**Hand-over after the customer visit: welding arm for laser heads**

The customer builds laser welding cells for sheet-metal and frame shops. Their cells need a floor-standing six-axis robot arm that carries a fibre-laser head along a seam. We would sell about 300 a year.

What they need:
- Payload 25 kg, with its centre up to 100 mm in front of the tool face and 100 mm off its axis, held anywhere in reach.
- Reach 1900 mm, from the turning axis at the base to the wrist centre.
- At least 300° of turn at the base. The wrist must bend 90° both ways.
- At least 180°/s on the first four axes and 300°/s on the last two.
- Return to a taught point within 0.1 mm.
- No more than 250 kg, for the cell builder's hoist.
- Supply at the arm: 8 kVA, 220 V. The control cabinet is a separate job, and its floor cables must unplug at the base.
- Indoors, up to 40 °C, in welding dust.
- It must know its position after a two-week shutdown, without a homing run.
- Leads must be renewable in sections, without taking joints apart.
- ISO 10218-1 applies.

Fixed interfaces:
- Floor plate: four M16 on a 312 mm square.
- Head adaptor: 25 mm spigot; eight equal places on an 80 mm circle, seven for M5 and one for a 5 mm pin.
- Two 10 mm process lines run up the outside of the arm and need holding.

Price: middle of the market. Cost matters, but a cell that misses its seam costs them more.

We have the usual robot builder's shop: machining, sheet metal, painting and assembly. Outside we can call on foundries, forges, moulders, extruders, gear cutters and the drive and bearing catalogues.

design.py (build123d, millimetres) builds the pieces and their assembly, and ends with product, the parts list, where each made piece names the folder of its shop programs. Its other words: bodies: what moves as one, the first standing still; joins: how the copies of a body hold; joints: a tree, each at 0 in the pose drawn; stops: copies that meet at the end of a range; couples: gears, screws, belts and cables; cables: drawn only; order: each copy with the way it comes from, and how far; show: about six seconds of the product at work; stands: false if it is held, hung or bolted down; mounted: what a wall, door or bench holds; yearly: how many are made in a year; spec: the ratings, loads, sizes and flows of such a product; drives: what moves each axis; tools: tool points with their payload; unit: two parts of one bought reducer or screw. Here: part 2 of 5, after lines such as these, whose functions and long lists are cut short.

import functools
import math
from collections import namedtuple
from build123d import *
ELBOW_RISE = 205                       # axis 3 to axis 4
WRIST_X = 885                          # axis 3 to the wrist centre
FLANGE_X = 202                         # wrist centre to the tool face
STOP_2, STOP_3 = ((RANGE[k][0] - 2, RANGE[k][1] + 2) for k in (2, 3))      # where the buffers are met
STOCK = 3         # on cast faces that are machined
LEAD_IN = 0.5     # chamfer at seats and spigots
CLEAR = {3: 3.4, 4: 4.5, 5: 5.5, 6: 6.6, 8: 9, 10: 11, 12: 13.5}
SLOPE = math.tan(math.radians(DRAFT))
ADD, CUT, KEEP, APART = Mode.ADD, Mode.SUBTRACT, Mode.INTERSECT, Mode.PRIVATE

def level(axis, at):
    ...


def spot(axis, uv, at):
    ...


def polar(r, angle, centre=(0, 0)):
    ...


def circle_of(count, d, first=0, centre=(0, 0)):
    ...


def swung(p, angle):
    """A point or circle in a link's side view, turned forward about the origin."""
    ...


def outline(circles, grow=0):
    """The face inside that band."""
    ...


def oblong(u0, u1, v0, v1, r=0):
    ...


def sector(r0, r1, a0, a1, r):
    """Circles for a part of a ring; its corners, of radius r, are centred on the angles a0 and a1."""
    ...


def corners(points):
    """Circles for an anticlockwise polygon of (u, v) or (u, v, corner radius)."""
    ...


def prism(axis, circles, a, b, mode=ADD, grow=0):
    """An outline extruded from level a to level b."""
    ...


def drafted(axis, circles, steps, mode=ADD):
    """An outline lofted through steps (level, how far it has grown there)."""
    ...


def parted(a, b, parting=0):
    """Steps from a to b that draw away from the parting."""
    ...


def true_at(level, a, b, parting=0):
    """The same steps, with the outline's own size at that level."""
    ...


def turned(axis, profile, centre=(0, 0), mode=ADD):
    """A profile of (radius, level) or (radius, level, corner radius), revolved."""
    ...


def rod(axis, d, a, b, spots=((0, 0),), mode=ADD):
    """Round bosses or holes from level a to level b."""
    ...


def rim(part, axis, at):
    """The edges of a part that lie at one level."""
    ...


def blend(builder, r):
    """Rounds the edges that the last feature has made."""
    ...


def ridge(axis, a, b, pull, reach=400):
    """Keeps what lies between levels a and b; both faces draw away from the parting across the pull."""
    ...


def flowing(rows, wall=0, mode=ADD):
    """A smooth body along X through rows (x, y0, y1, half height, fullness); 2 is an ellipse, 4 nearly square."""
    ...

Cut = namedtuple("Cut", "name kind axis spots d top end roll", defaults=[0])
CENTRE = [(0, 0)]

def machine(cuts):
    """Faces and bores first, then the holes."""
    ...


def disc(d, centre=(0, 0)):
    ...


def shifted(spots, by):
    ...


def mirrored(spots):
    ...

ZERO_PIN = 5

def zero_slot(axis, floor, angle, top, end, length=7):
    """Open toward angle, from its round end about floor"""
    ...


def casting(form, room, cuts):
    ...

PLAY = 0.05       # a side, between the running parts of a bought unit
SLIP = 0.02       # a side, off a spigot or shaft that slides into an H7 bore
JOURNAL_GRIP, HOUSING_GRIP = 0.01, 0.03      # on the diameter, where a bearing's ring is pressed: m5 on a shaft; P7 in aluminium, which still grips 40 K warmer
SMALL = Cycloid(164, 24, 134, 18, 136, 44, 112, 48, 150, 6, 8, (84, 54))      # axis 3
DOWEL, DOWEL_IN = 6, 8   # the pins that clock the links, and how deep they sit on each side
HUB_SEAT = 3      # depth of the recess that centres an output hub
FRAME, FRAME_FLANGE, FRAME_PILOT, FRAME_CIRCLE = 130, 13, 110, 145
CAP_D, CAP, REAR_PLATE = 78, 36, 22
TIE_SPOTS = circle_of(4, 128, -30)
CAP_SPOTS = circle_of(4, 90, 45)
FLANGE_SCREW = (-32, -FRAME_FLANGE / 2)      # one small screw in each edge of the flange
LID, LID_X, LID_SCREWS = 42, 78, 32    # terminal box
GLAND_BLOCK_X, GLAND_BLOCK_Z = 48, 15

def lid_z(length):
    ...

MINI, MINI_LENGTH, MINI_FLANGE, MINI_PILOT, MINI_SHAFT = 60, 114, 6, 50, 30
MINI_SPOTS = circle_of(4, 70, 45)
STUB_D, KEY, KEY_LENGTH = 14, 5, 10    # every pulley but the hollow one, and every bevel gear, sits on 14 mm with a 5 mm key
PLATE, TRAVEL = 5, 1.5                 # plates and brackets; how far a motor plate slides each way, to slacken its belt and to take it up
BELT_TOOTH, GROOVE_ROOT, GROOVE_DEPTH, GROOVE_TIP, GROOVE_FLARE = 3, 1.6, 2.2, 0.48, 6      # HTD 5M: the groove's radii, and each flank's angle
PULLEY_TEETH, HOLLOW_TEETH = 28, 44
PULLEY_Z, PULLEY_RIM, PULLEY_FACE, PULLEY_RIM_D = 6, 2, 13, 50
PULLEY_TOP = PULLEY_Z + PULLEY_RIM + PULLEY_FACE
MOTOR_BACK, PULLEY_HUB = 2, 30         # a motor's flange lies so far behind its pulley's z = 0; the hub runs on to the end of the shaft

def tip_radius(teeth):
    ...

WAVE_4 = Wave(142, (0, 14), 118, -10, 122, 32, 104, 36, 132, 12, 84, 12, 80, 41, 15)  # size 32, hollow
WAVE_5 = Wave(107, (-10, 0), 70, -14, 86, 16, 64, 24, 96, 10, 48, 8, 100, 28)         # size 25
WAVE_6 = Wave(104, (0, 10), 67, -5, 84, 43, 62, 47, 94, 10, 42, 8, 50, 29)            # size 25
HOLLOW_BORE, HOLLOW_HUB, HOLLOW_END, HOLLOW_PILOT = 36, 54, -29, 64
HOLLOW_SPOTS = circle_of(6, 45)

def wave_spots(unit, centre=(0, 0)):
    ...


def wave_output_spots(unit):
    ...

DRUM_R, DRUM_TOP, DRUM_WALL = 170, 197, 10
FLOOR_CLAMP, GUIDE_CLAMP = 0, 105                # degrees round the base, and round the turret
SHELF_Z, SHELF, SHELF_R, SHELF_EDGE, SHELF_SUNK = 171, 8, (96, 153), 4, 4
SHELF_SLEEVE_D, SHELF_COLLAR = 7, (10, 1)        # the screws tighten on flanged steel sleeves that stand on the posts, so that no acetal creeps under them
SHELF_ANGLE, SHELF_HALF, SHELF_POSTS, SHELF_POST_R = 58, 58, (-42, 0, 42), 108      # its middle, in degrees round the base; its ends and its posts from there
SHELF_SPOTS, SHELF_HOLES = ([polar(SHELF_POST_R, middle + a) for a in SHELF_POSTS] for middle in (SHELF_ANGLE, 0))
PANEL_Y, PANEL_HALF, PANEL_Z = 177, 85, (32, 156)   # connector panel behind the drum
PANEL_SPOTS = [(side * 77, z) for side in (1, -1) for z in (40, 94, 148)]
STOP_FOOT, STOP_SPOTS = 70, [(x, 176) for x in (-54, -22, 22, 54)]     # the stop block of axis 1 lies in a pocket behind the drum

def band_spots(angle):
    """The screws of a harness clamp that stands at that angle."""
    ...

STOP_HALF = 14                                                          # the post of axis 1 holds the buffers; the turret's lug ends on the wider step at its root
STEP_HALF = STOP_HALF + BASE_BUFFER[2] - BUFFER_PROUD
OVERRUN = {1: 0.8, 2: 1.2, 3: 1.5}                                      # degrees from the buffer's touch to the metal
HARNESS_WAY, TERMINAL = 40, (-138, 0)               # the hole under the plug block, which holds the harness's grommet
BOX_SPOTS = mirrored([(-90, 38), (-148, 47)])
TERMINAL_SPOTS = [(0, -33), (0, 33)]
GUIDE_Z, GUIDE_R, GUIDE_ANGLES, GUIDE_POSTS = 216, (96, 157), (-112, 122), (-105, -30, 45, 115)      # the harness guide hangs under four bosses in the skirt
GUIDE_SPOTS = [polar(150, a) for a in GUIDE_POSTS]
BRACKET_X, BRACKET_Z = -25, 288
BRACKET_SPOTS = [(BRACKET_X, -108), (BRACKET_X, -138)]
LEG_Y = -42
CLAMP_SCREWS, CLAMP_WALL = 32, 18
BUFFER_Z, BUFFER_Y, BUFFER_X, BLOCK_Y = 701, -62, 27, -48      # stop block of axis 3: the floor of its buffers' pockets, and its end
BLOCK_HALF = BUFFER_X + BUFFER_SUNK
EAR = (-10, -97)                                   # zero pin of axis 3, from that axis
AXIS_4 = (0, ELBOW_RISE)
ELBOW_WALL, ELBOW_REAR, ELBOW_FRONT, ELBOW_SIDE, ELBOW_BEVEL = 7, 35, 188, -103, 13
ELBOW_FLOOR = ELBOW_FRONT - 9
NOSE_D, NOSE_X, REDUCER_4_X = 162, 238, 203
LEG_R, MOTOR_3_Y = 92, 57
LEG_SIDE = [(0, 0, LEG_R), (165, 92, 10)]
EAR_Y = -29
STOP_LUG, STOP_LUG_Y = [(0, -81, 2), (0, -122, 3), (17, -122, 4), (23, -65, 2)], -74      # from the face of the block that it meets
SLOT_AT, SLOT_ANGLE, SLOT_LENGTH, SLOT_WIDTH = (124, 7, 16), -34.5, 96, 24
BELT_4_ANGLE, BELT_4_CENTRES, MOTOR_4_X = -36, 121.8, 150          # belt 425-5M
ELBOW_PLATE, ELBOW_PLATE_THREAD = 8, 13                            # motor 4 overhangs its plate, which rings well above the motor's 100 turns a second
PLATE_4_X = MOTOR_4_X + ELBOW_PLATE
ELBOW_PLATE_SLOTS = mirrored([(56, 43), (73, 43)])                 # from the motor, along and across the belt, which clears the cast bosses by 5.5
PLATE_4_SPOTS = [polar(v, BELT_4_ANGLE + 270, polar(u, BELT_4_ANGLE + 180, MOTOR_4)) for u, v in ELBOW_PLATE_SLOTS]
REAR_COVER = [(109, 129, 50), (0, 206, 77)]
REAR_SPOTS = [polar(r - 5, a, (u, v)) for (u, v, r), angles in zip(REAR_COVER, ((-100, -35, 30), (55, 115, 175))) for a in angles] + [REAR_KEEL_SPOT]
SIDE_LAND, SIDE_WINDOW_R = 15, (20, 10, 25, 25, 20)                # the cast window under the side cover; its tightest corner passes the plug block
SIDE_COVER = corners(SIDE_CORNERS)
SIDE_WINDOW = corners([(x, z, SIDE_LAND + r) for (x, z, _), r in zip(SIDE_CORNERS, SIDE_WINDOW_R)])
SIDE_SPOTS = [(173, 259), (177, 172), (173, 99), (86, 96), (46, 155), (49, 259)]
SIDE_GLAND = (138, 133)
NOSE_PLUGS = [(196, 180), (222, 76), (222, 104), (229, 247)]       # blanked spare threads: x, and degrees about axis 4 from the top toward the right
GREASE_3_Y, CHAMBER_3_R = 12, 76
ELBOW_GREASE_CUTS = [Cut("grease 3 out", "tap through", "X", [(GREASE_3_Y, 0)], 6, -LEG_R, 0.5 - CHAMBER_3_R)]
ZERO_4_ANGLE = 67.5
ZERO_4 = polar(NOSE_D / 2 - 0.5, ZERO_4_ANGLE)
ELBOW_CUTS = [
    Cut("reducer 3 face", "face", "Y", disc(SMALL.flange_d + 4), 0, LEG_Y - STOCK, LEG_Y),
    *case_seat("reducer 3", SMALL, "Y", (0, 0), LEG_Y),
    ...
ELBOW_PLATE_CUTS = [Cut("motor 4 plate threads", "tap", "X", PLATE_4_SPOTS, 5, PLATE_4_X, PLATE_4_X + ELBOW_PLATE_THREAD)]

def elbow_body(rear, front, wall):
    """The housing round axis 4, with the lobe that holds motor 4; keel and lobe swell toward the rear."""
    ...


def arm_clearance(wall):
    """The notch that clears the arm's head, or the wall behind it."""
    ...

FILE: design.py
@functools.cache
def elbow_form():
    leg = drafted("Y", LEG_SIDE, parted(LEG_Y - STOCK, MOTOR_3_Y + STOCK), APART)
    with BuildPart() as nose:
        rod("X", NOSE_D, ELBOW_FRONT - 30, NOSE_X + 6, [AXIS_4])
        ridge("X", 0, NOSE_X + 5, "Y")
    with BuildPart() as p:
        elbow_body(-20, ELBOW_FRONT + 0.5, 0)
        add(leg)
        blend(p, 7)
        fillet(rim(p, "X", ELBOW_FRONT - ELBOW_BEVEL) + rim(p, "X", ELBOW_FRONT + 0.5), 5)
        ridge("X", ELBOW_REAR - 6, ELBOW_FRONT, "Y")
        arm_clearance(0)
        prism("X", oblong(-200, ELBOW_SIDE - STOCK, 0, 320), 0, 200, CUT)
        add([leg, nose.part])
        for side, stop, steps in ((-1, STOP_3[0], true_at(BUFFER_Y, STOP_LUG_Y, 20)), (1, STOP_3[1], true_at(BUFFER_Y, STOP_LUG_Y, -40, -40))):
            drafted("Y", corners([swung((side * (BLOCK_HALF + x), z, r), -stop - side * OVERRUN[3]) for x, z, r in STOP_LUG][::side]), steps)
        drafted("Y", [(-8, -80, 16), (*EAR, 8)], parted(LEG_Y, EAR_Y, EAR_Y))                                     # zero pin ear
    return p.part


@functools.cache
def elbow_room():
    bore, floor = SMALL.spigot_d / 2 - STOCK, ELBOW_FLOOR
    slot = Plane(SLOT_AT, (0, 1, 0), spot("Y", polar(1, SLOT_ANGLE), 0))
    with BuildPart() as p:
        elbow_body(ELBOW_REAR + 14, floor, ELBOW_WALL)
        arm_clearance(ELBOW_WALL)
        prism("X", oblong(-200, ELBOW_SIDE + 14, 0, 320), 0, 200, CUT)
        rod("X", 12, PLATE_4_X - STOCK, ELBOW_FRONT, PLATE_4_SPOTS, CUT)
        drafted("Y", SIDE_WINDOW, [(ELBOW_SIDE + 20, -SIDE_LAND), (ELBOW_SIDE - STOCK, -SIDE_LAND), (ELBOW_SIDE - 33, -SIDE_LAND - 0.8)])
        turned("X", [(0, floor - 5), (50, floor - 5), (50, REDUCER_4_X - 14), (56, REDUCER_4_X - 8), (56, REDUCER_4_X + STOCK), (69, REDUCER_4_X + STOCK), (69, NOSE_X + 35), (0, NOSE_X + 35)], AXIS_4)
        prism("Y", corners([(88, -22, 3), (170, 98, 5), (60, 98, 5), (60, 62, 10), (82, 28, 30)]), LEG_Y + 7, MOTOR_3_Y - 7)    # way for motor 3's leads
        with BuildSketch(slot.offset(-14)):
            SlotOverall(SLOT_LENGTH, SLOT_WIDTH, rotation=90)
        extrude(amount=16)
        turned("Y", [(0, LEG_Y - 33), (bore - 1, LEG_Y - 33), (bore, LEG_Y - STOCK), (bore, LEG_Y + 26, 4), (CHAMBER_3_R, LEG_Y + 34, 5), (CHAMBER_3_R, MOTOR_3_Y - 28, 5), (58, MOTOR_3_Y - 28, 3),
                     (52, MOTOR_3_Y - 22, 3), (19, MOTOR_3_Y - 22), (19, MOTOR_3_Y + STOCK), (18, MOTOR_3_Y + 28), (0, MOTOR_3_Y + 28)])
    return p.part


def nose_plug(x, angle):
    """A spare thread in the nose, drawn on top of a housing that is rolled about its X; the one behind the reducer's flange is blind, between two of its screws."""
    high, across = polar(ELBOW_RISE, angle)
    face = high + NOSE_D / 2
    return Cut("spare thread", "tap through" if x > REDUCER_4_X else "tap", "Z", [(x, across)], 6, face, face - 10, angle)


ELBOW_PLUG_CUTS = [nose_plug(*plug) for plug in NOSE_PLUGS]


def make_elbow_housing():
    return casting(elbow_form(), elbow_room(), ELBOW_CUTS + ELBOW_PLATE_CUTS + ELBOW_PLUG_CUTS + ELBOW_GREASE_CUTS)


# ---------------------------------------------------------------- forearm
ROOT_X, ROOT_SEAT_X, ROOT_PILOT, ROOT_SPOTS = 252, 270, 104, circle_of(8, 145)
ROOT_DOWEL = [polar(68, 112.5)]
TUBE_WALL, FORK_WALL = 6, 7
TUBE_ROWS = [(284, -60, 60, 60, 2), (320, -52, 52, 52, 2), (560, -52, 52, 52, 2), (620, -53, 54, 53, 2.1), (665, -57, 62, 55, 2.6), (700, -63, 76, 58, 3.6), (716, -65, 80, 59, 4)]
RIB = corners([(-55, 0), (-54.4, -20, 6), (-34, -36), (34, -36), (54.4, -20, 6), (55, 0), (54.4, 20, 6), (34, 36), (-34, 36), (-54.4, 20, 6)])
OVAL = [(708, 0, 62), (WRIST_X, 0, 71)]
AXIS_5 = (WRIST_X, 0)
LEFT_SEAM, RIGHT_SEAM, GAP = 88, -70, 46
CROTCH = [(745, 78), (786, 43), (793, 37), (796, 30)]      # x, z: the floor of the gap slopes away, so that the wrist can fold back
CROTCH_X, CROTCH_R, CROTCH_WALL = 797, 12, 790      # the wall's cast inside stays 5 from motor 6, and 3.5 when that is slid to slacken its belt
COVER_SPOTS = mirrored([(872, 65), (787, 60.5), (702, 56)])
BELT_5_CENTRES, BELT_6_CENTRES = 195, 130                     # belts 530-5M and 400-5M
MOTOR_5_X, MOTOR_6_X = WRIST_X - BELT_5_CENTRES, WRIST_X - BELT_6_CENTRES
PULLEY_5_Y, PULLEY_6_Y, REDUCER_5_Y, LEDGE_Z = 72, -56, 62, 36
MOTOR_5_Y, MOTOR_6_Y = PULLEY_5_Y - MOTOR_BACK, PULLEY_6_Y + MOTOR_BACK
WRIST_PLATE_SLOTS = mirrored([(0, 42), (22, 42)])
WRIST_PLATE = [(*MINI_SPOTS[2], 5), (0, -42, 7), (22, -42, 7), (*MINI_SPOTS[3], 6), (*MINI_SPOTS[0], 6), (22, 42, 7), (0, 42, 7), (*MINI_SPOTS[1], 5)]
CAP_PILOT, CAP_FLANGE_D, CAP_SCREW_CIRCLE = 73, 96, 86
SCALLOP = [(ROOT_SEAT_X + 5, -8, 5), (ROOT_SEAT_X + 23, 0, 5), (ROOT_SEAT_X + 5, 8, 5)]
ZERO_5_R = 79
ZERO_LUG = (WRIST_X, -ZERO_5_R)
FOREARM_CLAMPS, FOREARM_PAD_Z, TWIN_SCREWS = (420, 580), 63, (-18, 0, 18)      # pads for the process lines' clamps, high enough for blind threads over the hollow


def plate_seat(name, x, y, seam):
    room = [(x + u + (TRAVEL if u > 0 else -TRAVEL), v, r + 1) for u, v, r in WRIST_PLATE]
    return [Cut(f"{name} plate seat", "pocket", "Y", room, 0, seam, y),
            Cut(f"{name} plate threads", "tap", "Y", [(x + u, v) for u, v in WRIST_PLATE_SLOTS], 4, y, y - math.copysign(9, y))]


FOREARM_CUTS = [
    Cut("root face", "face", "X", disc(NOSE_D + 10), 0, ROOT_X - 5, ROOT_X),
    Cut("root pilot", "seat", "X", CENTRE, ROOT_PILOT, ROOT_X, ROOT_X + 4),
    Cut("root screw holes", "drill", "X", ROOT_SPOTS, CLEAR[8], ROOT_X, ROOT_SEAT_X + 1),
    Cut("dowel hole", "ream", "X", ROOT_DOWEL, DOWEL, ROOT_X, ROOT_X + DOWEL_IN + 1),
    *[Cut("line clamp pad", "face", "Z", oblong(x - 20, x + 20, -32, 32, 10), 0, FOREARM_PAD_Z + STOCK + 1, FOREARM_PAD_Z) for x in FOREARM_CLAMPS],
    Cut("line clamp threads", "tap", "Z", [(x, y) for x in FOREARM_CLAMPS for y in TWIN_SCREWS], 5, FOREARM_PAD_Z, FOREARM_PAD_Z - 11),
    Cut("left cover land", "face", "Y", [(u, v, r + 4) for u, v, r in OVAL], 0, LEFT_SEAM + 5, LEFT_SEAM),
    Cut("left cover threads", "tap", "Y", COVER_SPOTS, 4, LEFT_SEAM, LEFT_SEAM - 9),
    Cut("reducer 5 face", "pocket", "Y", disc(WAVE_5.flange_d + 3, AXIS_5), 0, REDUCER_5_Y + STOCK, REDUCER_5_Y),
    Cut("reducer 5 bore", "seat", "Y", [AXIS_5], WAVE_5.body_d, REDUCER_5_Y, GAP - 1),
    Cut("reducer 5 threads", "tap through", "Y", wave_spots(WAVE_5, AXIS_5), 5, REDUCER_5_Y, GAP - 1),
    *plate_seat("motor 5", MOTOR_5_X, MOTOR_5_Y, LEFT_SEAM),
    Cut("room for motor 5 to take up its belt", "pocket", "Y", oblong(MOTOR_5_X - MINI / 2 - TRAVEL - 1, MOTOR_5_X, -MINI / 2 - 1, MINI / 2 + 1, 7), 0, LEFT_SEAM, MOTOR_5_Y - MINI_FLANGE - 2),
    Cut("zero pin hole", "ream", "Y", [ZERO_LUG], ZERO_PIN, 59, GAP + 1),
    Cut("right cover land", "face", "Y", [(u, v, r + 4) for u, v, r in OVAL], 0, RIGHT_SEAM - 5, RIGHT_SEAM),
    Cut("right cover threads", "tap", "Y", COVER_SPOTS, 4, RIGHT_SEAM, RIGHT_SEAM + 9),
    Cut("support cap face", "pocket", "Y", disc(CAP_FLANGE_D + 4, AXIS_5), 0, PULLEY_6_Y - STOCK, PULLEY_6_Y),
    Cut("support cap bore", "seat", "Y", [AXIS_5], CAP_PILOT, PULLEY_6_Y, 1 - GAP),
    Cut("support cap threads", "tap through", "Y", circle_of(6, CAP_SCREW_CIRCLE, 0, AXIS_5), 4, PULLEY_6_Y, 1 - GAP),
    *plate_seat("motor 6", MOTOR_6_X, MOTOR_6_Y, RIGHT_SEAM),
    *[Cut("root screw seat", "pocket", "Z", SCALLOP, 0, NOSE_D / 2 + 1, 64.5, 45 * k) for k in range(len(ROOT_SPOTS))],
]


@functools.cache
def forearm_form():
    with BuildPart() as gap:
        floor = [*((x, -z) for x, z in CROTCH), (CROTCH_X, 0), *CROTCH[::-1]]
        loft([level("Z", z) * outline(oblong(x, 1000, -GAP - abs(z) * SLOPE, GAP + abs(z) * SLOPE, CROTCH_R)) for x, z in floor], ruled=True)
    with BuildPart() as fork:
        prism("Y", OVAL, RIGHT_SEAM - 6, LEFT_SEAM + 6)
        ridge("Y", RIGHT_SEAM - 5, LEFT_SEAM + 5, "Z")
        add(gap.part, mode=CUT)
        blend(fork, 3)
        loft([level("Y", y) * outline([(ZERO_LUG[0] - 14, -64, 3), (*ZERO_LUG, 8), (ZERO_LUG[0] + 14, -64, 3)], grow) for y, grow in ((GAP + 2.5, 0), (59, -1))], ruled=True)
    with BuildPart() as p:
        turned("X", [(0, ROOT_X - 6), (NOSE_D / 2, ROOT_X - 6), (NOSE_D / 2, ROOT_SEAT_X - 1, 4), (46, ROOT_SEAT_X + 36), (0, ROOT_SEAT_X + 36)])
        ridge("X", ROOT_X - 5, 400, "Z")
        flowing(TUBE_ROWS)
        blend(p, 15)
        add(fork.part)
        blend(p, 8)
        prism("X", RIB, ROOT_SEAT_X, OVAL[0][0] - 8)
        for x in FOREARM_CLAMPS:
            drafted("Z", oblong(x - 15, x + 15, -28, 28, 4), parted(30, FOREARM_PAD_Z + STOCK))
    return p.part


@functools.cache
def forearm_room():
    (x, _, r), inside = OVAL[0], [(u, v, r - FORK_WALL) for u, v, r in OVAL]
    with BuildPart() as cheeks:
        prism("Y", inside, PULLEY_5_Y + STOCK, LEFT_SEAM + 35)
        prism("Y", inside, PULLEY_6_Y - STOCK, RIGHT_SEAM - 35)
        prism("Y", [(826, -36, 20), (WRIST_X, 0, 62), (826, 36, 20)], REDUCER_5_Y + STOCK, PULLEY_5_Y + 5)
        rod("Y", 12, PULLEY_5_Y - 10, LEFT_SEAM + 6, COVER_SPOTS, CUT)
        rod("Y", 12, PULLEY_6_Y, RIGHT_SEAM - 6, COVER_SPOTS, CUT)
    with BuildPart() as p:
        prism("Y", [(x, 0, r - FORK_WALL - 0.5), (748, -44, 12), (CROTCH_WALL - 7, -25, 7), (CROTCH_WALL - 7, 25, 7), (748, 44, 12)], PULLEY_6_Y - 5, PULLEY_5_Y + 5)
        # Each motor plate has its two ledges; the other cheek stays open, and a finger reaches the motor's plugs from there.
        for y0, y1, x0, x1 in ((MOTOR_5_Y - 15, PULLEY_5_Y + 6, MOTOR_5_X - 9, MOTOR_5_X + 33), (PULLEY_6_Y - 6, MOTOR_6_Y + 15, MOTOR_6_X - 9, 800)):
            for z0, z1 in ((LEDGE_Z, 70), (-70, -LEDGE_Z)):
                prism("Y", oblong(x0, x1, z0, z1, 3), y0, y1, CUT)
        rod("Y", 12, PULLEY_6_Y, RIGHT_SEAM, COVER_SPOTS, CUT)
        add(cheeks.part)
        rod("Y", CAP_PILOT - 2 * STOCK, RIGHT_SEAM, 1 - GAP, [AXIS_5])
        rod("Y", WAVE_5.body_d - 2 * STOCK, LEFT_SEAM, GAP - 1, [AXIS_5])
        turned("X", [(0, ROOT_X - 45), (49, ROOT_X - 45), (49, ROOT_X + 8, 3), (58, ROOT_X + 14, 3), (58, ROOT_X + 22, 6), (52 - TUBE_WALL, ROOT_X + 42, 30), (52 - TUBE_WALL, x - 30), (38, x - 20), (0, x - 20)])
    return p.part


def make_forearm():
    return casting(forearm_form(), forearm_room(), FOREARM_CUTS)


# ---------------------------------------------------------------- oval cover (y = 0 is its land)
GASKET, COVER_DEPTH, COVER_WALL, COVER_EDGE, COVER_LUG = 0.5, 20, 4, 11, 4
COVER_CUTS = [
    Cut("land", "face", "Y", [(u, v, r + 4) for u, v, r in OVAL], 0, -2, 0),
    *[Cut("screw notch", "pocket", "Y", [(u, v, 4.5), (u, v + math.copysign(8, v), 4.5)], 0, COVER_DEPTH, COVER_LUG) for u, v in COVER_SPOTS],
    Cut("screw holes", "drill", "Y", COVER_SPOTS, CLEAR[4], COVER_LUG, 0),
]


@functools.cache
def cover_form():
    with BuildPart() as p:
        extrude(level("Y", -2) * outline(OVAL), COVER_DEPTH + 2, dir=(0, 1, 0), taper=2)
        fillet(rim(p, "Y", COVER_DEPTH), COVER_EDGE)
    return p.part


@functools.cache
def cover_room():
    with BuildPart() as p:
        extrude(level("Y", -2) * outline(OVAL, -COVER_WALL - 1), COVER_DEPTH + 2 - COVER_WALL, dir=(0, 1, 0), taper=2)
        fillet(rim(p, "Y", COVER_DEPTH - COVER_WALL), COVER_EDGE - COVER_WALL)
        for at in COVER_SPOTS:
            drafted("Y", disc(16, at), [(-2, 0), (COVER_DEPTH, 0.8)], CUT)
    return p.part


def make_oval_cover():
    return casting(cover_form(), cover_room(), COVER_CUTS)


# ---------------------------------------------------------------- wrist body
BARREL_R, BARREL_HALF, NECK_R, NECK_END = 68, 44.5, 58, 125
NECK_ROWS = [(0, -39, 39, 54, 2.8), (45, -39, 39, 54, 2.7), (72, -42, 42, 55, 2.5), (88, -47, 47, 56, 2.25), (108, -56, 56, 57, 2.05), (120, -58, 58, 58, 2), (131, -58, 58, 58, 2)]
# Axis 5's eight M6 bear on a steel ring, at 130 MPa on the casting; they carry 340 N m by friction, and a dowel clocks the wrist
HUB_5_Y, WRIST_WALL_Y, SCREW_RING = REDUCER_5_Y - WAVE_5.face, 32, (36, 60, 2)
WRIST_DOWEL, WRIST_DOWEL_IN = [polar(WAVE_5.out_circle / 2, 22.5)], 6      # its head stands on the hub's seat, ends within the barrel's width and passes the cheek
SHANK_D, SHANK, SHANK_GRIP = 4, 5, 0.01      # its shank, p6 in H7, is pressed into the wrist body up to the head, and ends 1 short of the screw ring's seat
SUPPORT, SUPPORT_Y, SUPPORT_WAY = (50, 65, 7), 29, 62      # ball bearing 61810 in the right side of the wrist body, and the bore of its shoulder
WRIST_SEAL = (55, 72, 8)                     # outside that bearing, on the support cap's collar: it keeps the grease in and the welding dust out
NECK_SEAT_D, NECK_SEAT_X = 84, 120
RING_6_SPOTS = circle_of(10, 106, 18)
# The wrist is filled to three quarters with semi-fluid grease, so that the gears dip in every attitude; a valve in the outlet lets off what warming adds
WRIST_GREASE_CUTS = [Cut("grease in", "tap through", "Z", [(82, 0)], 6, -56, -46)]
VALVE_HEAD, VALVE_SEAT_X, VALVE_BOSS, VALVE_BOSS_X = (8.5, 2.5), 3 - BARREL_R, 15, 12 - BARREL_R      # its head tightens on a sunk seat, and a boss inside holds its thread
WRIST_CUTS = [
    Cut("left face", "face", "Y", disc(2 * ZERO_5_R + 9), 0, BARREL_HALF + 5, BARREL_HALF),
    Cut("output hub seat", "seat", "Y", CENTRE, WAVE_5.hub_d, BARREL_HALF, HUB_5_Y),
    Cut("output screw holes", "drill", "Y", wave_output_spots(WAVE_5), CLEAR[6], HUB_5_Y, WRIST_WALL_Y - 3),
    Cut("dowel hole", "ream", "Y", WRIST_DOWEL, SHANK_D, HUB_5_Y, WRIST_WALL_Y - STOCK - 1),
    Cut("zero pin hole", "ream", "Y", [(ZERO_5_R, 0)], ZERO_PIN, BARREL_HALF, BARREL_HALF - 4.5),
    Cut("right face", "face", "Y", disc(2 * BARREL_R + 24), 0, -BARREL_HALF - 5, -BARREL_HALF),
    Cut("seal seat", "seat", "Y", CENTRE, WRIST_SEAL[1], -BARREL_HALF, WRIST_SEAL[2] - BARREL_HALF),
    Cut("support bearing seat", "seat", "Y", CENTRE, SUPPORT[1] - HOUSING_GRIP, WRIST_SEAL[2] - BARREL_HALF, -SUPPORT_Y),
    Cut("way for the screw ring", "bore", "Y", CENTRE, SUPPORT_WAY, -SUPPORT_Y, 6 - SUPPORT_Y),
    Cut("screw ring seat", "bore", "Y", CENTRE, SCREW_RING[1] + 1, WRIST_WALL_Y - STOCK, WRIST_WALL_Y),
    Cut("neck face", "face", "X", disc(2 * NECK_R + 8), 0, NECK_END + 4, NECK_END),
    Cut("ring seat", "seat", "X", CENTRE, NECK_SEAT_D, NECK_END, NECK_SEAT_X),
    Cut("ring threads", "tap", "X", RING_6_SPOTS, 4, NECK_END, NECK_END - 10),
    Cut("valve seat", "sink", "X", CENTRE, VALVE_HEAD[0] + 0.5, -BARREL_R - 0.5, VALVE_SEAT_X),
    Cut("valve thread", "tap through", "X", CENTRE, 6, VALVE_SEAT_X, VALVE_BOSS_X + 0.5),
]


@functools.cache
def wrist_form():
    wide = BARREL_HALF + STOCK + 1
    with BuildPart() as p:
        rod("Y", 2 * BARREL_R, -wide - 8, wide + 8)
        flowing(NECK_ROWS)
        blend(p, 8)
        plan = [(-90, -wide, 3), (BARREL_R + 8, -wide, 3), (BARREL_R + 12, -NECK_R - 12, 3), (NECK_END + 4, -NECK_R - 12, 3)]
        drafted("Z", corners(plan + [(x, -y, r) for x, y, r in plan[::-1]]), parted(-80, 80), KEEP)
        with BuildPart(mode=APART) as pad:                                   # the raised field on top of the barrel
            rod("Y", 2 * BARREL_R + 3, -20, 20)
            drafted("Z", oblong(-52, 27, -15, 15, 6), [(30, 1), (75, 0)], KEEP)
        add(pad.part)
    return p.part


@functools.cache
def wrist_room():
    bore = SUPPORT_WAY / 2 - 2.5
    with BuildPart() as neck:
        flowing(NECK_ROWS, 8)
        turned("X", [(0, 20), (NECK_R, 20), (NECK_R, NECK_END - 32), (30, NECK_END - 10), (0, NECK_END - 10)], mode=KEEP)
        rod("X", NECK_SEAT_D - 8, NECK_END - 26, NECK_END + 35)
        for side in (1, -1):
            rod("Y", 102, side * 22, side * BARREL_HALF, mode=CUT)      # the neck's hollow keeps clear of the bosses on axis 5
    with BuildPart() as p:
        turned("Y", [(0, -BARREL_HALF - 35), (bore, -BARREL_HALF - 35), (bore, 4 - SUPPORT_Y, 3), (44, 4 - SUPPORT_Y, 4), (46, -36, 4), (BARREL_R - 8, -36, 4),
                     (BARREL_R - 8, 36, 4), (42, 36, 4), (38, WRIST_WALL_Y - STOCK, 3), (0, WRIST_WALL_Y - STOCK)])
        add(neck.part)
        drafted("X", disc(VALVE_BOSS), [(VALVE_BOSS_X, 0), (VALVE_SEAT_X, 2)], CUT)
    return p.part


def make_wrist_body():
    return casting(wrist_form(), wrist_room(), WRIST_CUTS + WRIST_GREASE_CUTS)


# ---------------------------------------------------------------- turned pieces
# Along z from "start": the outside and the bore as steps (diameter, z at which the step ends), then the milled and drilled features.
Round = namedtuple("Round", "start outside bore cuts")

def stepped(start, steps, inside=False):
    """The profile of such steps, with every outer corner broken."""
    points, out = [], -1 if inside else 1
    for k, (d, end) in enumerate(steps):
        r, begin = d / 2, steps[k - 1][1] if k else start
        before, after = (steps[j][0] / 2 if 0 <= j < len(steps) else r - out * 9 for j in (k - 1, k + 1))
        edge = min(LEAD_IN, (end - begin) / 4)
        points += [(r - out * edge, begin), (r, begin + edge)] if (r - before) * out > edge else [(r, begin)]
        points += [(r, end - edge), (r - out * edge, end)] if (r - after) * out > edge else [(r, end)]
    return points


def round_profile(piece):
    end = piece.outside[-1][1]
    inside = stepped(piece.start, piece.bore, True) if piece.bore else [(0, piece.start), (0, end)]
    return stepped(piece.start, piece.outside) + inside[::-1]


def round_piece(piece):
    with BuildPart() as p:
        turned("Z", round_profile(piece))
        machine(piece.cuts)
    return p.part


HUB_4_X = REDUCER_4_X + WAVE_4.face
RING_4_END, RING_4_SEAT = ROOT_X + 3, ROOT_X - 4
TUBE_D, TUBE_BORE, TUBE_FLANGE_D, TUBE_START, TUBE_FLANGE = 30, 25, 52, 150, 3
TUBE_SPOTS = circle_of(4, 42, 45)
FOREARM_RING = Round(HUB_4_X, [(NOSE_D, ROOT_X), (ROOT_PILOT - 2 * PLAY, RING_4_END)], [(HOLLOW_PILOT, HUB_4_X + 3.5), (TUBE_D, RING_4_END)], [
    Cut("screw seats", "sink", "Z", wave_output_spots(WAVE_4), 11, RING_4_END, RING_4_SEAT),
    Cut("screw holes", "drill", "Z", wave_output_spots(WAVE_4), CLEAR[6], RING_4_SEAT, HUB_4_X),
    Cut("forearm threads", "tap through", "Z", ROOT_SPOTS, 8, ROOT_X, HUB_4_X),
    Cut("dowel hole", "ream", "Z", ROOT_DOWEL, DOWEL, ROOT_X, ROOT_X - DOWEL_IN),
    zero_slot("Z", ZERO_4, ZERO_4_ANGLE, ROOT_X, ROOT_X - 10),
    Cut("cable tube threads", "tap", "Z", TUBE_SPOTS, 4, RING_4_END, RING_4_END - 8)])
CABLE_TUBE = Round(TUBE_START, [(TUBE_D - 0.1, RING_4_END), (TUBE_FLANGE_D, RING_4_END + TUBE_FLANGE)], [(TUBE_BORE, RING_4_END + TUBE_FLANGE)], [
    Cut("screw holes", "drill", "Z", TUBE_SPOTS, CLEAR[4], RING_4_END + TUBE_FLANGE, RING_4_END)])
HOLLOW_X = MOTOR_4_X + MOTOR_BACK + PULLEY_Z + PULLEY_RIM
HOLLOW_SEAT = REDUCER_4_X + HOLLOW_END
HOLLOW_PULLEY = Round(HOLLOW_X, [(2 * tip_radius(HOLLOW_TEETH), HOLLOW_X + PULLEY_FACE), (74, HOLLOW_SEAT + 2)], [(HOLLOW_BORE - 2, HOLLOW_SEAT), (HOLLOW_HUB, HOLLOW_SEAT + 2)], [
    Cut("screw holes", "drill", "Z", HOLLOW_SPOTS, CLEAR[4], HOLLOW_X, HOLLOW_SEAT)])
PULLEY = Round(PULLEY_Z, [(PULLEY_RIM_D, PULLEY_Z + PULLEY_RIM), (2 * tip_radius(PULLEY_TEETH), PULLEY_TOP)], [(STUB_D, PULLEY_TOP)], [])
KEYWAY_TO, KEY_FLOOR = 9.3, 4             # DIN 6885 keyway for 14 mm, from the axis
SLIDING_KEYWAY = KEY + 0.06               # 5 D10 in the driven pulleys: they slide over the key, and the end screw clamps them
HUB_END = MINI_SHAFT - MOTOR_BACK
SET_SCREW, SET_SCREW_Z = (4, 6), (PULLEY_TOP + HUB_END) / 2      # one bears on the key and one on the shaft
MOTOR_PULLEY = Round(PULLEY_Z, [*PULLEY.outside, (PULLEY_HUB, HUB_END)], [(STUB_D, HUB_END)],
                     [Cut("set screw thread", "tap through", axis, [(0, SET_SCREW_Z)], SET_SCREW[0], PULLEY_HUB / 2, 6) for axis in "XY"])

BEARING = (17, 35, 10)                    # 6003
BEVEL_MODULE, BEVEL_TEETH, BEVEL_FRONT, BEVEL_BACK = 2, 20, 15.5, 26.5
LIP_Z, BEARING_Z, LIP_D = 27, 29, 31
CAP_SEAT, CAP_END, RETAINER = -PULLEY_6_Y, 3 - PULLEY_6_Y, 1.5
GEAR_SHIM, BEARING_SHIM = 0.5, 1          # nominal; picked at assembly for the gears' backlash, and for 0.02 to 0.05 of end play in each pair of bearings
CROSS_SEAL = (22, BEARING[1], 7)          # between the cross shaft's bearings: it parts the gears' grease from the belt
SLEEVE_SEAT, SLEEVE_D, SLEEVE_FLANGE, SLEEVE_SPOTS = NECK_END - 3, 42, 6, circle_of(4, 58, 45)
CROSS_BEARING_Z, NECK_BEARING_Z = (end - BEARING_SHIM - BEARING[2] for end in (CAP_END, NECK_END))
REDUCER_6_X = 141
HUB_6_X, GENERATOR_6 = REDUCER_6_X + WAVE_6.face, (REDUCER_6_X + 2, REDUCER_6_X + 16.5)
RING_6_SEAT, RING_6_SEAL = REDUCER_6_X - 4.5, (17, 30, 7)
FLANGE_6_SPOTS = [p for p in wave_spots(WAVE_6) if abs(p[1]) > 1]
TOOL_SEAT, (TOOL_PIN, *TOOL_SPOTS) = FLANGE_X - 7, circle_of(8, 80, 180)


def bevel_shaft(outer_bearing, seat):
    """From the bevel gear through two bearings to the seat of a pulley or of the wave generator; an end screw holds each."""
    start, end, journal, stub = BEVEL_FRONT + 0.5, seat[1] - 0.5, BEARING[0] + JOURNAL_GRIP, STUB_D - SLIP
    keyway = lambda a, b: Cut("keyway", "pocket", "X", [(0, a, KEY / 2), (0, b, KEY / 2)], 0, STUB_D / 2, KEY_FLOOR)
    return Round(start, [(stub, BEVEL_BACK + GEAR_SHIM), (journal, BEARING_Z + BEARING[2]), (CROSS_SEAL[0], outer_bearing), (journal, seat[0]), (stub, end)], [], [
        keyway(start - 3, start + KEY_LENGTH - KEY / 2), keyway(end - KEY_LENGTH + KEY / 2, end + 3),
        Cut("end thread", "tap", "Z", CENTRE, 5, start, start + 11), Cut("end thread", "tap", "Z", CENTRE, 5, end, end - 11)])


# The cross shaft's pulley is clamped against the outer bearing's inner ring through two shim rings, at 40 MPa; the shaft's shoulder stays 1 behind it.
PULLEY_SHIM = (BEARING[0] + 0.1, 24, 2)
CROSS_SHAFT = bevel_shaft(CROSS_BEARING_Z, (CAP_SEAT + PULLEY_Z - 1, CAP_SEAT + PULLEY_TOP))
NECK_SHAFT = bevel_shaft(NECK_BEARING_Z, GENERATOR_6)
CAP_FLOAT, CAP_PLAY = 0.5, 0.2            # reducer 5 alone locates the wrist: the cap slides in the support bearing, and centres on it before it is screwed tight
SUPPORT_CAP = Round(LIP_Z, [(SUPPORT[0] - SLIP, SUPPORT_Y + SUPPORT[2] + CAP_FLOAT), (WRIST_SEAL[0], GAP + 1), (CAP_PILOT - CAP_PLAY, CAP_SEAT), (CAP_FLANGE_D, CAP_END)],
                    [(LIP_D, BEARING_Z), (BEARING[1], CAP_END)], [Cut("screw holes", "drill", "Z", circle_of(6, CAP_SCREW_CIRCLE), CLEAR[4], CAP_END, CAP_SEAT)])
# The sleeve is centred in the wrist ring and screwed to it; the ring alone sits in the neck.
SLEEVE_END = NECK_END - 0.3
BEARING_SLEEVE = Round(LIP_Z, [(SLEEVE_D, SLEEVE_SEAT - SLEEVE_FLANGE), (70, SLEEVE_SEAT), (SLEEVE_D - SLIP, SLEEVE_END)], [(LIP_D, BEARING_Z), (BEARING[1], SLEEVE_END)], [
    Cut("screw holes", "drill", "Z", SLEEVE_SPOTS, CLEAR[4], SLEEVE_SEAT, SLEEVE_SEAT - SLEEVE_FLANGE)])
WRIST_RING_D = 120
WRIST_RING = Round(SLEEVE_SEAT, [(NECK_SEAT_D - 2 * SLIP, NECK_END), (WRIST_RING_D, REDUCER_6_X)],
                   [(SLEEVE_D, NECK_END), (RING_6_SEAL[1], REDUCER_6_X + WAVE_6.rear - 0.5), (WAVE_6.spigot_d, REDUCER_6_X)], [
    Cut("sleeve threads", "tap", "Z", SLEEVE_SPOTS, 4, SLEEVE_SEAT, SLEEVE_SEAT + 8),
    zero_slot("Z", (0.5 - WRIST_RING_D / 2, 0), 180, REDUCER_6_X, REDUCER_6_X - 6),
    Cut("screw seats", "sink", "Z", RING_6_SPOTS, 8, REDUCER_6_X, RING_6_SEAT),
    Cut("screw holes", "drill", "Z", RING_6_SPOTS, CLEAR[4], RING_6_SEAT, NECK_END),
    Cut("reducer threads", "tap through", "Z", FLANGE_6_SPOTS, 5, REDUCER_6_X, NECK_END)])
# Tool face: a pilot of 25 H7, and on a circle of 80 seven M5 and a pin hole of 5 H7
TOOL_DISC = Round(HUB_6_X - HUB_SEAT, [(93, FLANGE_X)], [(WAVE_6.hub_d, HUB_6_X), (25, FLANGE_X)], [
    Cut("screw seats", "sink", "Z", wave_output_spots(WAVE_6), 11, FLANGE_X, TOOL_SEAT),
    Cut("screw holes", "drill", "Z", wave_output_spots(WAVE_6), CLEAR[6], TOOL_SEAT, HUB_6_X),
    Cut("tool pin hole", "ream", "Z", [TOOL_PIN], ZERO_PIN, FLANGE_X, FLANGE_X - 8),
    Cut("tool threads", "tap", "Z", TOOL_SPOTS, 5, FLANGE_X, FLANGE_X - 10)])


def make_forearm_ring():
    return round_piece(FOREARM_RING)


def make_cable_tube():
    return round_piece(CABLE_TUBE)


def groove(teeth):
    """One HTD 5M groove on +x: a round root, flared flanks and rounded tips."""
    tip, flare = tip_radius(teeth), math.radians(GROOVE_FLARE)
    root = tip - GROOVE_DEPTH + GROOVE_ROOT
    side = math.degrees(flare + math.asin((GROOVE_ROOT + GROOVE_TIP - root * math.sin(flare)) / (tip - GROOVE_TIP)))
    half = [(*polar(tip + 0.1, 179 / teeth), 0), (*polar(tip - GROOVE_TIP, side), -GROOVE_TIP)]
    return [(root, 0, GROOVE_ROOT), *[(u, -v, r) for u, v, r in half[::-1]], (tip + 2, 0, 0), *half]


def pulley(piece, teeth, top, end, keyway=0):
    with BuildPart() as p:
        add(round_piece(piece))
        with BuildSketch(level("Z", top)):
            with PolarLocations(0, teeth):
                add(outline(groove(teeth)))
        extrude(amount=end - top, mode=CUT)
        if keyway:
            prism("Z", oblong(0, KEYWAY_TO, -keyway / 2, keyway / 2), piece.start, piece.outside[-1][1], CUT)
    return p.part


def make_pulley():
    return pulley(PULLEY, PULLEY_TEETH, PULLEY_TOP, PULLEY_TOP - PULLEY_FACE, SLIDING_KEYWAY)


def make_motor_pulley():
    return pulley(MOTOR_PULLEY, PULLEY_TEETH, PULLEY_TOP, PULLEY_TOP - PULLEY_FACE, KEY)


def make_hollow_pulley():
    return pulley(HOLLOW_PULLEY, HOLLOW_TEETH, HOLLOW_X, HOLLOW_X + PULLEY_FACE)


def make_cross_shaft():
    return round_piece(CROSS_SHAFT)


def make_neck_shaft():
    return round_piece(NECK_SHAFT)


def make_support_cap():
    return round_piece(SUPPORT_CAP)


def make_bearing_sleeve():
    return round_piece(BEARING_SLEEVE)


def make_wrist_ring():
    return round_piece(WRIST_RING)


def make_tool_disc():
    return round_piece(TOOL_DISC)


# ---------------------------------------------------------------- pieces cut from sheet and plate
# Flat on z = 0: thickness, outline, the outlines of its cut-outs, and what is drilled afterwards.
Flat = namedtuple("Flat", "thickness outline windows cuts", defaults=[()])


def holes(d, spots):
    return [disc(d, p) for p in spots]


def slots(d, spots):
    return [[(u - TRAVEL, v, d / 2), (u + TRAVEL, v, d / 2)] for u, v in spots]


def tapped(d, spots, thickness):
    return Cut(f"M{d} threads", "tap through", "Z", spots, d, thickness, 0)


def flat_piece(piece, edge=0):
    with BuildPart() as p:
        with BuildSketch():
            add(outline(piece.outline))
            add([outline(w) for w in piece.windows], mode=CUT)
        extrude(amount=piece.thickness)
        if edge:
            fillet(p.faces().sort_by(Axis.Z)[-1].outer_wire().edges(), edge)
        machine(piece.cuts)
    return p.part


SHEET, SIDE_PLATE, STOP_PLATE = 3, 8, 20
BOX_GLAND, ELBOW_GLAND = (46, 36), (62, 50)        # conduit glands: flange, screw square
CONDUIT, GLAND_BORE = 34, 28
HOOD_SPOTS = mirrored([(20, 20), (-20, 20)])       # the elbow's plug block, inside the side cover; the gland's flange hides its threads
PLUG_Z, PLUG_HOLE = 120, (112, 35)                 # size 24B heavy-duty connector
PLUG_SPOTS = shifted(mirrored([(65, 16), (-65, 16)]), (0, PLUG_Z))
# The cells and their board sit on a hatch under the connector. It comes off from outside, with the power on; panel, floor cable and harness stay in place
HATCH, HATCH_Z, HATCH_WINDOW, HATCH_SPOTS = (142, 56), 64, (118, 50), [(-65, 0), (65, 0)]
BOARD, BOARD_AT, BOARD_THICKNESS, STANDOFF = (56, 36), (-29, 0), 1.6, 12
BOARD_SPOTS = mirrored([(24, 14), (-24, 14)])
HEADERS, HEADER_HIGH = {"J1": (18, 6), "J2": (18, -6), "J3": (-18, 0)}, 7                                        # two cells in, the encoders' backup out
CELL_D, CELL_LENGTH, CELLS_AT, STRAP_SCREWS = 14.5, 50, (29, 0), 40
STRAP_SPOTS = [(CELLS_AT[0], CELLS_AT[1] + side * STRAP_SCREWS / 2) for side in (1, -1)]
STANDOFF_SPOTS = [(BOARD_AT[0] + u, BOARD_AT[1] + v) for u, v in BOARD_SPOTS]
EARTH_AT, LUG, LUG_LENGTH = (-62, PLUG_Z - 4), 1.5, 12                                                          # earth screw inside the panel
CLAMP_Z, CLAMP_SPOTS = 31, [(u, 0) for u in TWIN_SCREWS]
CLIP_Y, CLIP_SPOTS = -215, [(0, -27), (0, 27)]     # the clip hangs under its bracket, clear of the arm at its rear stop


def square_spots(side, centre=(0, 0)):
    return circle_of(4, side * math.sqrt(2), 45, centre)


WRIST_MOTOR_PLATE = Flat(PLATE, WRIST_PLATE, [disc(MINI_PILOT + 0.3), *slots(CLEAR[4], WRIST_PLATE_SLOTS)], [tapped(4, MINI_SPOTS, PLATE)])
ELBOW_PLATE_CORNER = 15      # beside the motor: with the belt fully taken up, the plate stays 2.2 or more from the lobe's cast wall
ELBOW_MOTOR_PLATE = Flat(ELBOW_PLATE, corners([(-31, -31, ELBOW_PLATE_CORNER), (49, -50.5, 8), (82, -50.5, 6), (82, 50.5, 6), (49, 50.5, 8), (-31, 31, ELBOW_PLATE_CORNER)]), [disc(MINI_PILOT + 0.3)], [
    Cut("room for the pulley's rim", "bore", "Z", CENTRE, PULLEY_RIM_D + 3, ELBOW_PLATE, ELBOW_PLATE - 2),
    *[Cut("slot", "pocket", "Z", slot, 0, ELBOW_PLATE, -0.3) for slot in slots(CLEAR[5], ELBOW_PLATE_SLOTS)], tapped(4, MINI_SPOTS, ELBOW_PLATE)])
PULLEY_FLANGE_PLATE = 3      # the flange spans the pulley's bore, and carries the end screw's pull
PULLEY_FLANGE = Flat(PULLEY_FLANGE_PLATE, disc(PULLEY_RIM_D), [disc(CLEAR[5])])
BEARING_RETAINER = Flat(RETAINER, disc(CAP_FLANGE_D + 2), [disc(LIP_D), *holes(CLEAR[4], circle_of(6, CAP_SCREW_CIRCLE))])
SCREW_RING_FLAT = Flat(SCREW_RING[2], disc(SCREW_RING[1]), [disc(SCREW_RING[0]), *holes(CLEAR[6], wave_output_spots(WAVE_5))])
HARNESS_GUIDE = Flat(SHEET, sector(*GUIDE_R, *GUIDE_ANGLES, 5), holes(CLEAR[5], GUIDE_SPOTS), [tapped(4, band_spots(GUIDE_CLAMP), SHEET)])
HARNESS_SHELF = Flat(SHELF, sector(*SHELF_R, -SHELF_HALF, SHELF_HALF, 8), [], [
    Cut("screw seats", "sink", "Z", SHELF_HOLES, 11, SHELF, SHELF - SHELF_SUNK), Cut("sleeve holes", "drill", "Z", SHELF_HOLES, SHELF_SLEEVE_D + 0.5, SHELF - SHELF_SUNK, 0)])
OVAL_GASKET = Flat(GASKET, OVAL, [corners([(u, v, 4) for u, v in [(652, 0), (668, -38), (694, -50), (860, -58), (908, -59), (938, -36), (950, 0), (938, 36), (908, 59), (860, 58), (694, 50), (668, 38)]]),
                                  *holes(CLEAR[4], COVER_SPOTS)])
ELBOW_REAR_COVER = Flat(SHEET, REAR_COVER, holes(CLEAR[4], REAR_SPOTS))
ELBOW_SIDE_COVER = Flat(SIDE_PLATE, SIDE_COVER, [disc(GLAND_BORE + 4, SIDE_GLAND)], [
    Cut("screw seats", "sink", "Z", SIDE_SPOTS, 8, SIDE_PLATE, SIDE_PLATE - 3), Cut("screw holes", "drill", "Z", SIDE_SPOTS, CLEAR[4], SIDE_PLATE - 3, 0),
    tapped(4, square_spots(ELBOW_GLAND[1], SIDE_GLAND), SIDE_PLATE), tapped(3, shifted(HOOD_SPOTS, SIDE_GLAND), SIDE_PLATE)])
SIDE_COVER_EDGE = 3
CONNECTOR_PANEL = Flat(PLATE, oblong(-PANEL_HALF, PANEL_HALF, *PANEL_Z, 6),
                       [oblong(-PLUG_HOLE[0] / 2, PLUG_HOLE[0] / 2, PLUG_Z - PLUG_HOLE[1] / 2, PLUG_Z + PLUG_HOLE[1] / 2, 3),
                        oblong(-HATCH_WINDOW[0] / 2, HATCH_WINDOW[0] / 2, HATCH_Z - HATCH_WINDOW[1] / 2, HATCH_Z + HATCH_WINDOW[1] / 2, 3), *holes(CLEAR[5], PANEL_SPOTS)],
                       [tapped(4, [*PLUG_SPOTS, EARTH_AT, *shifted(HATCH_SPOTS, (0, HATCH_Z))], PLATE)])
BATTERY_HATCH = Flat(PLATE, oblong(-HATCH[0] / 2, HATCH[0] / 2, -HATCH[1] / 2, HATCH[1] / 2, 6), [],
                     [tapped(3, STRAP_SPOTS, PLATE), Cut("standoff holes", "drill", "Z", STANDOFF_SPOTS, 4.2, PLATE, 0), Cut("screw holes", "drill", "Z", HATCH_SPOTS, CLEAR[4], PLATE, 0)])
STOP_STEP, STOP_TOP = 214, 240
STOP_SIDE = [(STOP_FOOT, PANEL_Z[1] + 1, 2), (STOP_FOOT, DRUM_TOP - 1, 2), (STEP_HALF, DRUM_TOP - 1, 3), (STEP_HALF, STOP_STEP, 1), (STOP_HALF, STOP_STEP, 1), (STOP_HALF, STOP_TOP, 1)]
STOP_BLOCK = Flat(STOP_PLATE, corners(STOP_SIDE + [(-x, z, r) for x, z, r in STOP_SIDE[::-1]]), [], [Cut("screw holes", "drill", "Z", STOP_SPOTS, CLEAR[12], STOP_PLATE, 0)])
CLAMP_BRACKET = Flat(PLATE, corners([(-26, -12, 3), (26, -12, 3), (26, 14, 3), (62, 14, 3), (62, 48, 3), (-62, 48, 3), (-62, 14, 3), (-26, 14, 3)]),
                     holes(CLEAR[6], [(side * u, v) for u, v in ((CLAMP_SCREWS / 2, 0), (52, CLAMP_Z)) for side in (1, -1)]), [tapped(5, shifted(CLAMP_SPOTS, (0, CLAMP_Z)), PLATE)])
CONDUIT_BRACKET = Flat(PLATE, oblong(BRACKET_X - 14, BRACKET_X + 14, CLIP_Y - 36, -96, 4), holes(CLEAR[6], BRACKET_SPOTS), [tapped(4, shifted(CLIP_SPOTS, (BRACKET_X, CLIP_Y)), PLATE)])
BATTERY_BOARD = Flat(BOARD_THICKNESS, oblong(-BOARD[0] / 2, BOARD[0] / 2, -BOARD[1] / 2, BOARD[1] / 2, 2), holes(3.2, BOARD_SPOTS))


def make_wrist_motor_plate():
    return flat_piece(WRIST_MOTOR_PLATE)


def make_elbow_motor_plate():
    return flat_piece(ELBOW_MOTOR_PLATE)


def make_pulley_flange():
    return flat_piece(PULLEY_FLANGE)


def make_bearing_retainer():
    return flat_piece(BEARING_RETAINER)


def make_oval_gasket():
    return flat_piece(OVAL_GASKET)


def make_elbow_rear_cover():
    return flat_piece(ELBOW_REAR_COVER)


def make_elbow_side_cover():
    return flat_piece(ELBOW_SIDE_COVER, SIDE_COVER_EDGE)


def make_connector_panel():
    return flat_piece(CONNECTOR_PANEL)


def make_battery_hatch():
    return flat_piece(BATTERY_HATCH)


def make_stop_block():
    return flat_piece(STOP_BLOCK)


def make_screw_ring():
    return flat_piece(SCREW_RING_FLAT)


def make_harness_guide():
    return flat_piece(HARNESS_GUIDE)


def make_harness_shelf():
    return flat_piece(HARNESS_SHELF, SHELF_EDGE)


def make_clamp_bracket():
    return flat_piece(CLAMP_BRACKET)


def make_conduit_bracket():
    return flat_piece(CONDUIT_BRACKET)


def make_battery_board():
    return flat_piece(BATTERY_BOARD)


def hat(half, high, foot, t):
    """The section of a bent hat: half its width outside, its height, how far its feet reach, and the sheet, which is also the bends' radius."""
    return corners([(-foot, 0), (t - half, 0, 2 * t), (t - half, high - t, t), (half - t, high - t, t), (half - t, 0, 2 * t), (foot, 0), (foot, t), (half, t, t),
                    (half, high, 2 * t), (-half, high, 2 * t), (-half, t, t), (-foot, t)])


STRAP_SHEET, STRAP_WIDTH, STRAP_FOOT, TONGUE_WIDTH, TONGUE_DOWN = 0.8, 20, 24, 10, 10      # the tongues close over the cells' ends
STRAP_HIGH = CELL_D + STRAP_SHEET
CELL_PAD = (TONGUE_WIDTH, 7, 2)        # insulates the cells' ends from the tongues
STRAP_HALF, TONGUE_HALF = STRAP_HIGH + 0.1, CELL_LENGTH / 2 + CELL_PAD[2] + STRAP_SHEET


def make_battery_strap():
    t, tip = STRAP_SHEET, STRAP_HIGH - TONGUE_DOWN
    tongue = [(TONGUE_HALF - t, STRAP_HIGH - t, t), (TONGUE_HALF - t, tip), (TONGUE_HALF, tip), (TONGUE_HALF, STRAP_HIGH, 2 * t)]
    with BuildPart() as p:
        prism("Y", hat(STRAP_HALF, STRAP_HIGH, STRAP_FOOT, t), -STRAP_WIDTH / 2, STRAP_WIDTH / 2)
        prism("X", corners(tongue + [(-y, *rest) for y, *rest in tongue[::-1]]), -TONGUE_WIDTH / 2, TONGUE_WIDTH / 2)
        rod("Z", CLEAR[3], 0, STRAP_SHEET, [(side * STRAP_SCREWS / 2, 0) for side in (1, -1)], CUT)
    return p.part


# ---------------------------------------------------------------- turret box (z = 0 is the deck, on which it is bedded in sealant)
BOX_HALF, BOX_HIGH, BOX_FRONT, BOX_REAR, BOX_WALL, BOX_GLAND_AT = 62, 60, -74, -170, 5, (-130, 36)
ELBOW_THREAD, BOX_EARTH, BOX_STOCK = 32, (-90, 0), 2
PLUG_WAY = 36      # with the split gland off, a motor's plugs pass here beside the other motor's leads
BOX_LID_SPOTS = mirrored([(-82, 53), (-158, 34)])


def box_plan(half):
    """Its back follows the turret's skirt."""
    r, back = 8, 140
    front, side, rear = BOX_FRONT - r, half - r, BOX_REAR + back - math.sqrt((back - r + 0.5) ** 2 - (half - r) ** 2)
    return [(rear, -side, r), (front, -side, r), (front, side, r), (rear, side, r), (BOX_REAR + back, 0, back)]


BOX_CUTS = [
    Cut("rim", "face", "Z", oblong(BOX_REAR - 12, BOX_FRONT + 12, -BOX_HALF - 12, BOX_HALF + 12, 10), 0, BOX_HIGH + BOX_STOCK, BOX_HIGH),
    Cut("lid threads", "tap", "Z", BOX_LID_SPOTS, 4, BOX_HIGH, BOX_HIGH - 9),
    Cut("screw seats", "sink", "Z", BOX_SPOTS, 10, BOX_WALL + 6, BOX_WALL),
    Cut("earth seat", "pocket", "Z", [(*BOX_EARTH, 7), (BOX_EARTH[0], BOX_EARTH[1] + 8, 7)], 0, BOX_WALL + 6, BOX_WALL),
    Cut("underside", "face", "Z", oblong(BOX_REAR - 12, BOX_FRONT + 12, -BOX_HALF - 12, BOX_HALF + 12, 10), 0, -BOX_STOCK, 0),
    Cut("window", "pocket", "Z", [c for at in shifted(TERMINAL_SPOTS, TERMINAL) for c in ((*at, 9), (*TERMINAL, HARNESS_WAY / 2 + 4.5))], 0, 0, BOX_WALL + 5),
    Cut("screw holes", "drill", "Z", BOX_SPOTS, CLEAR[5], 0, BOX_WALL),
    Cut("earth thread", "tap through", "Z", [BOX_EARTH], 4, 0, BOX_WALL),
]
BOX_SIDE_CUTS = [
    *[Cut("side", "face", "Y", oblong(BOX_REAR - 10, BOX_FRONT + 10, -12, BOX_HIGH + 12, 10), 0, side * (BOX_HALF + STOCK + 1), side * BOX_HALF) for side in (1, -1)],
    Cut("gland bore", "bore", "Y", [BOX_GLAND_AT], PLUG_WAY, BOX_HALF, BOX_HALF - 9),
    Cut("gland threads", "tap through", "Y", square_spots(BOX_GLAND[1], BOX_GLAND_AT), 4, BOX_HALF, BOX_HALF - 9),
    Cut("elbow thread", "tap through", "Y", [BOX_GLAND_AT], ELBOW_THREAD, -BOX_HALF, 9 - BOX_HALF),
]
BOX_LID = Flat(SHEET, box_plan(BOX_HALF), holes(CLEAR[4], BOX_LID_SPOTS))
BOX_OPENING = [(-152, 55, 4), (-92, 55, 4), (-80, 40, 4)]
BOX_GASKET = Flat(GASKET, box_plan(BOX_HALF), [corners([(x, -y, r) for x, y, r in BOX_OPENING] + BOX_OPENING[::-1]), *holes(CLEAR[4], BOX_LID_SPOTS)])


@functools.cache
def box_form():
    with BuildPart() as p:
        drafted("Z", box_plan(BOX_HALF + STOCK), parted(-BOX_STOCK, BOX_HIGH + BOX_STOCK, BOX_HIGH + BOX_STOCK))
    return p.part


@functools.cache
def box_room():
    with BuildPart() as p:
        prism("Z", box_plan(BOX_HALF - 1), BOX_WALL + BOX_STOCK, BOX_HIGH + BOX_STOCK, grow=-BOX_WALL)
        fillet(rim(p, "Z", BOX_WALL + BOX_STOCK), 2)
        for x, y in BOX_LID_SPOTS:
            prism("Z", [(x, y, 5), (*polar(8, math.degrees(math.atan2(y, x - BOX_GLAND_AT[0])), (x, y)), 7)], BOX_HIGH - 16, BOX_HIGH + BOX_STOCK, CUT)
    return p.part


def make_turret_box():
    with BuildPart() as p:
        add(casting(box_form(), box_room(), BOX_CUTS))
        machine(BOX_SIDE_CUTS)
    return p.part


def make_box_lid():
    return flat_piece(BOX_LID)


def make_box_gasket():
    return flat_piece(BOX_GASKET)


# ---------------------------------------------------------------- bought: servo motors
def lathe(profile, cuts=()):
    with BuildPart() as p:
        turned("Z", profile)
        machine(cuts)
    return p.part


def ring(bore, outside, a, b):
    return lathe([(bore / 2, a), (outside / 2, a), (outside / 2, b), (bore / 2, b)])


FLANGE_THREADS = [Cut("flange", "tap", axis, [(turn * side * FLANGE_SCREW[0], FLANGE_SCREW[1])], 3, side * (FRAME / 2 - 2), side * (FRAME / 2 - 9)) for axis, turn in (("X", 1), ("Y", -1)) for side in (1, -1)]
FLANGE_SINKS = [c._replace(kind="sink", d=6.5, top=math.copysign(FRAME / 2, c.top), end=c.top) for c in FLANGE_THREADS]


def motor_threads(length):
    rear = CAP - length
    return [Cut("tie", "tap", "Z", TIE_SPOTS, 6, rear, rear + 14), Cut("cap", "tap", "Z", CAP_SPOTS, 4, rear - 4, rear + 6),
            Cut("lid", "tap", "X", square_spots(LID_SCREWS, (0, lid_z(length))), 3, LID_X, LID_X - 7), *FLANGE_THREADS]


def gland_threads(length):
    return [Cut("power gland", "tap through", "X", [(0, lid_z(length))], 20, LID_X, LID_X - 10), Cut("encoder gland", "tap through", "X", [(0, GLAND_BLOCK_Z - length)], 12, GLAND_BLOCK_X, GLAND_BLOCK_X - 10)]
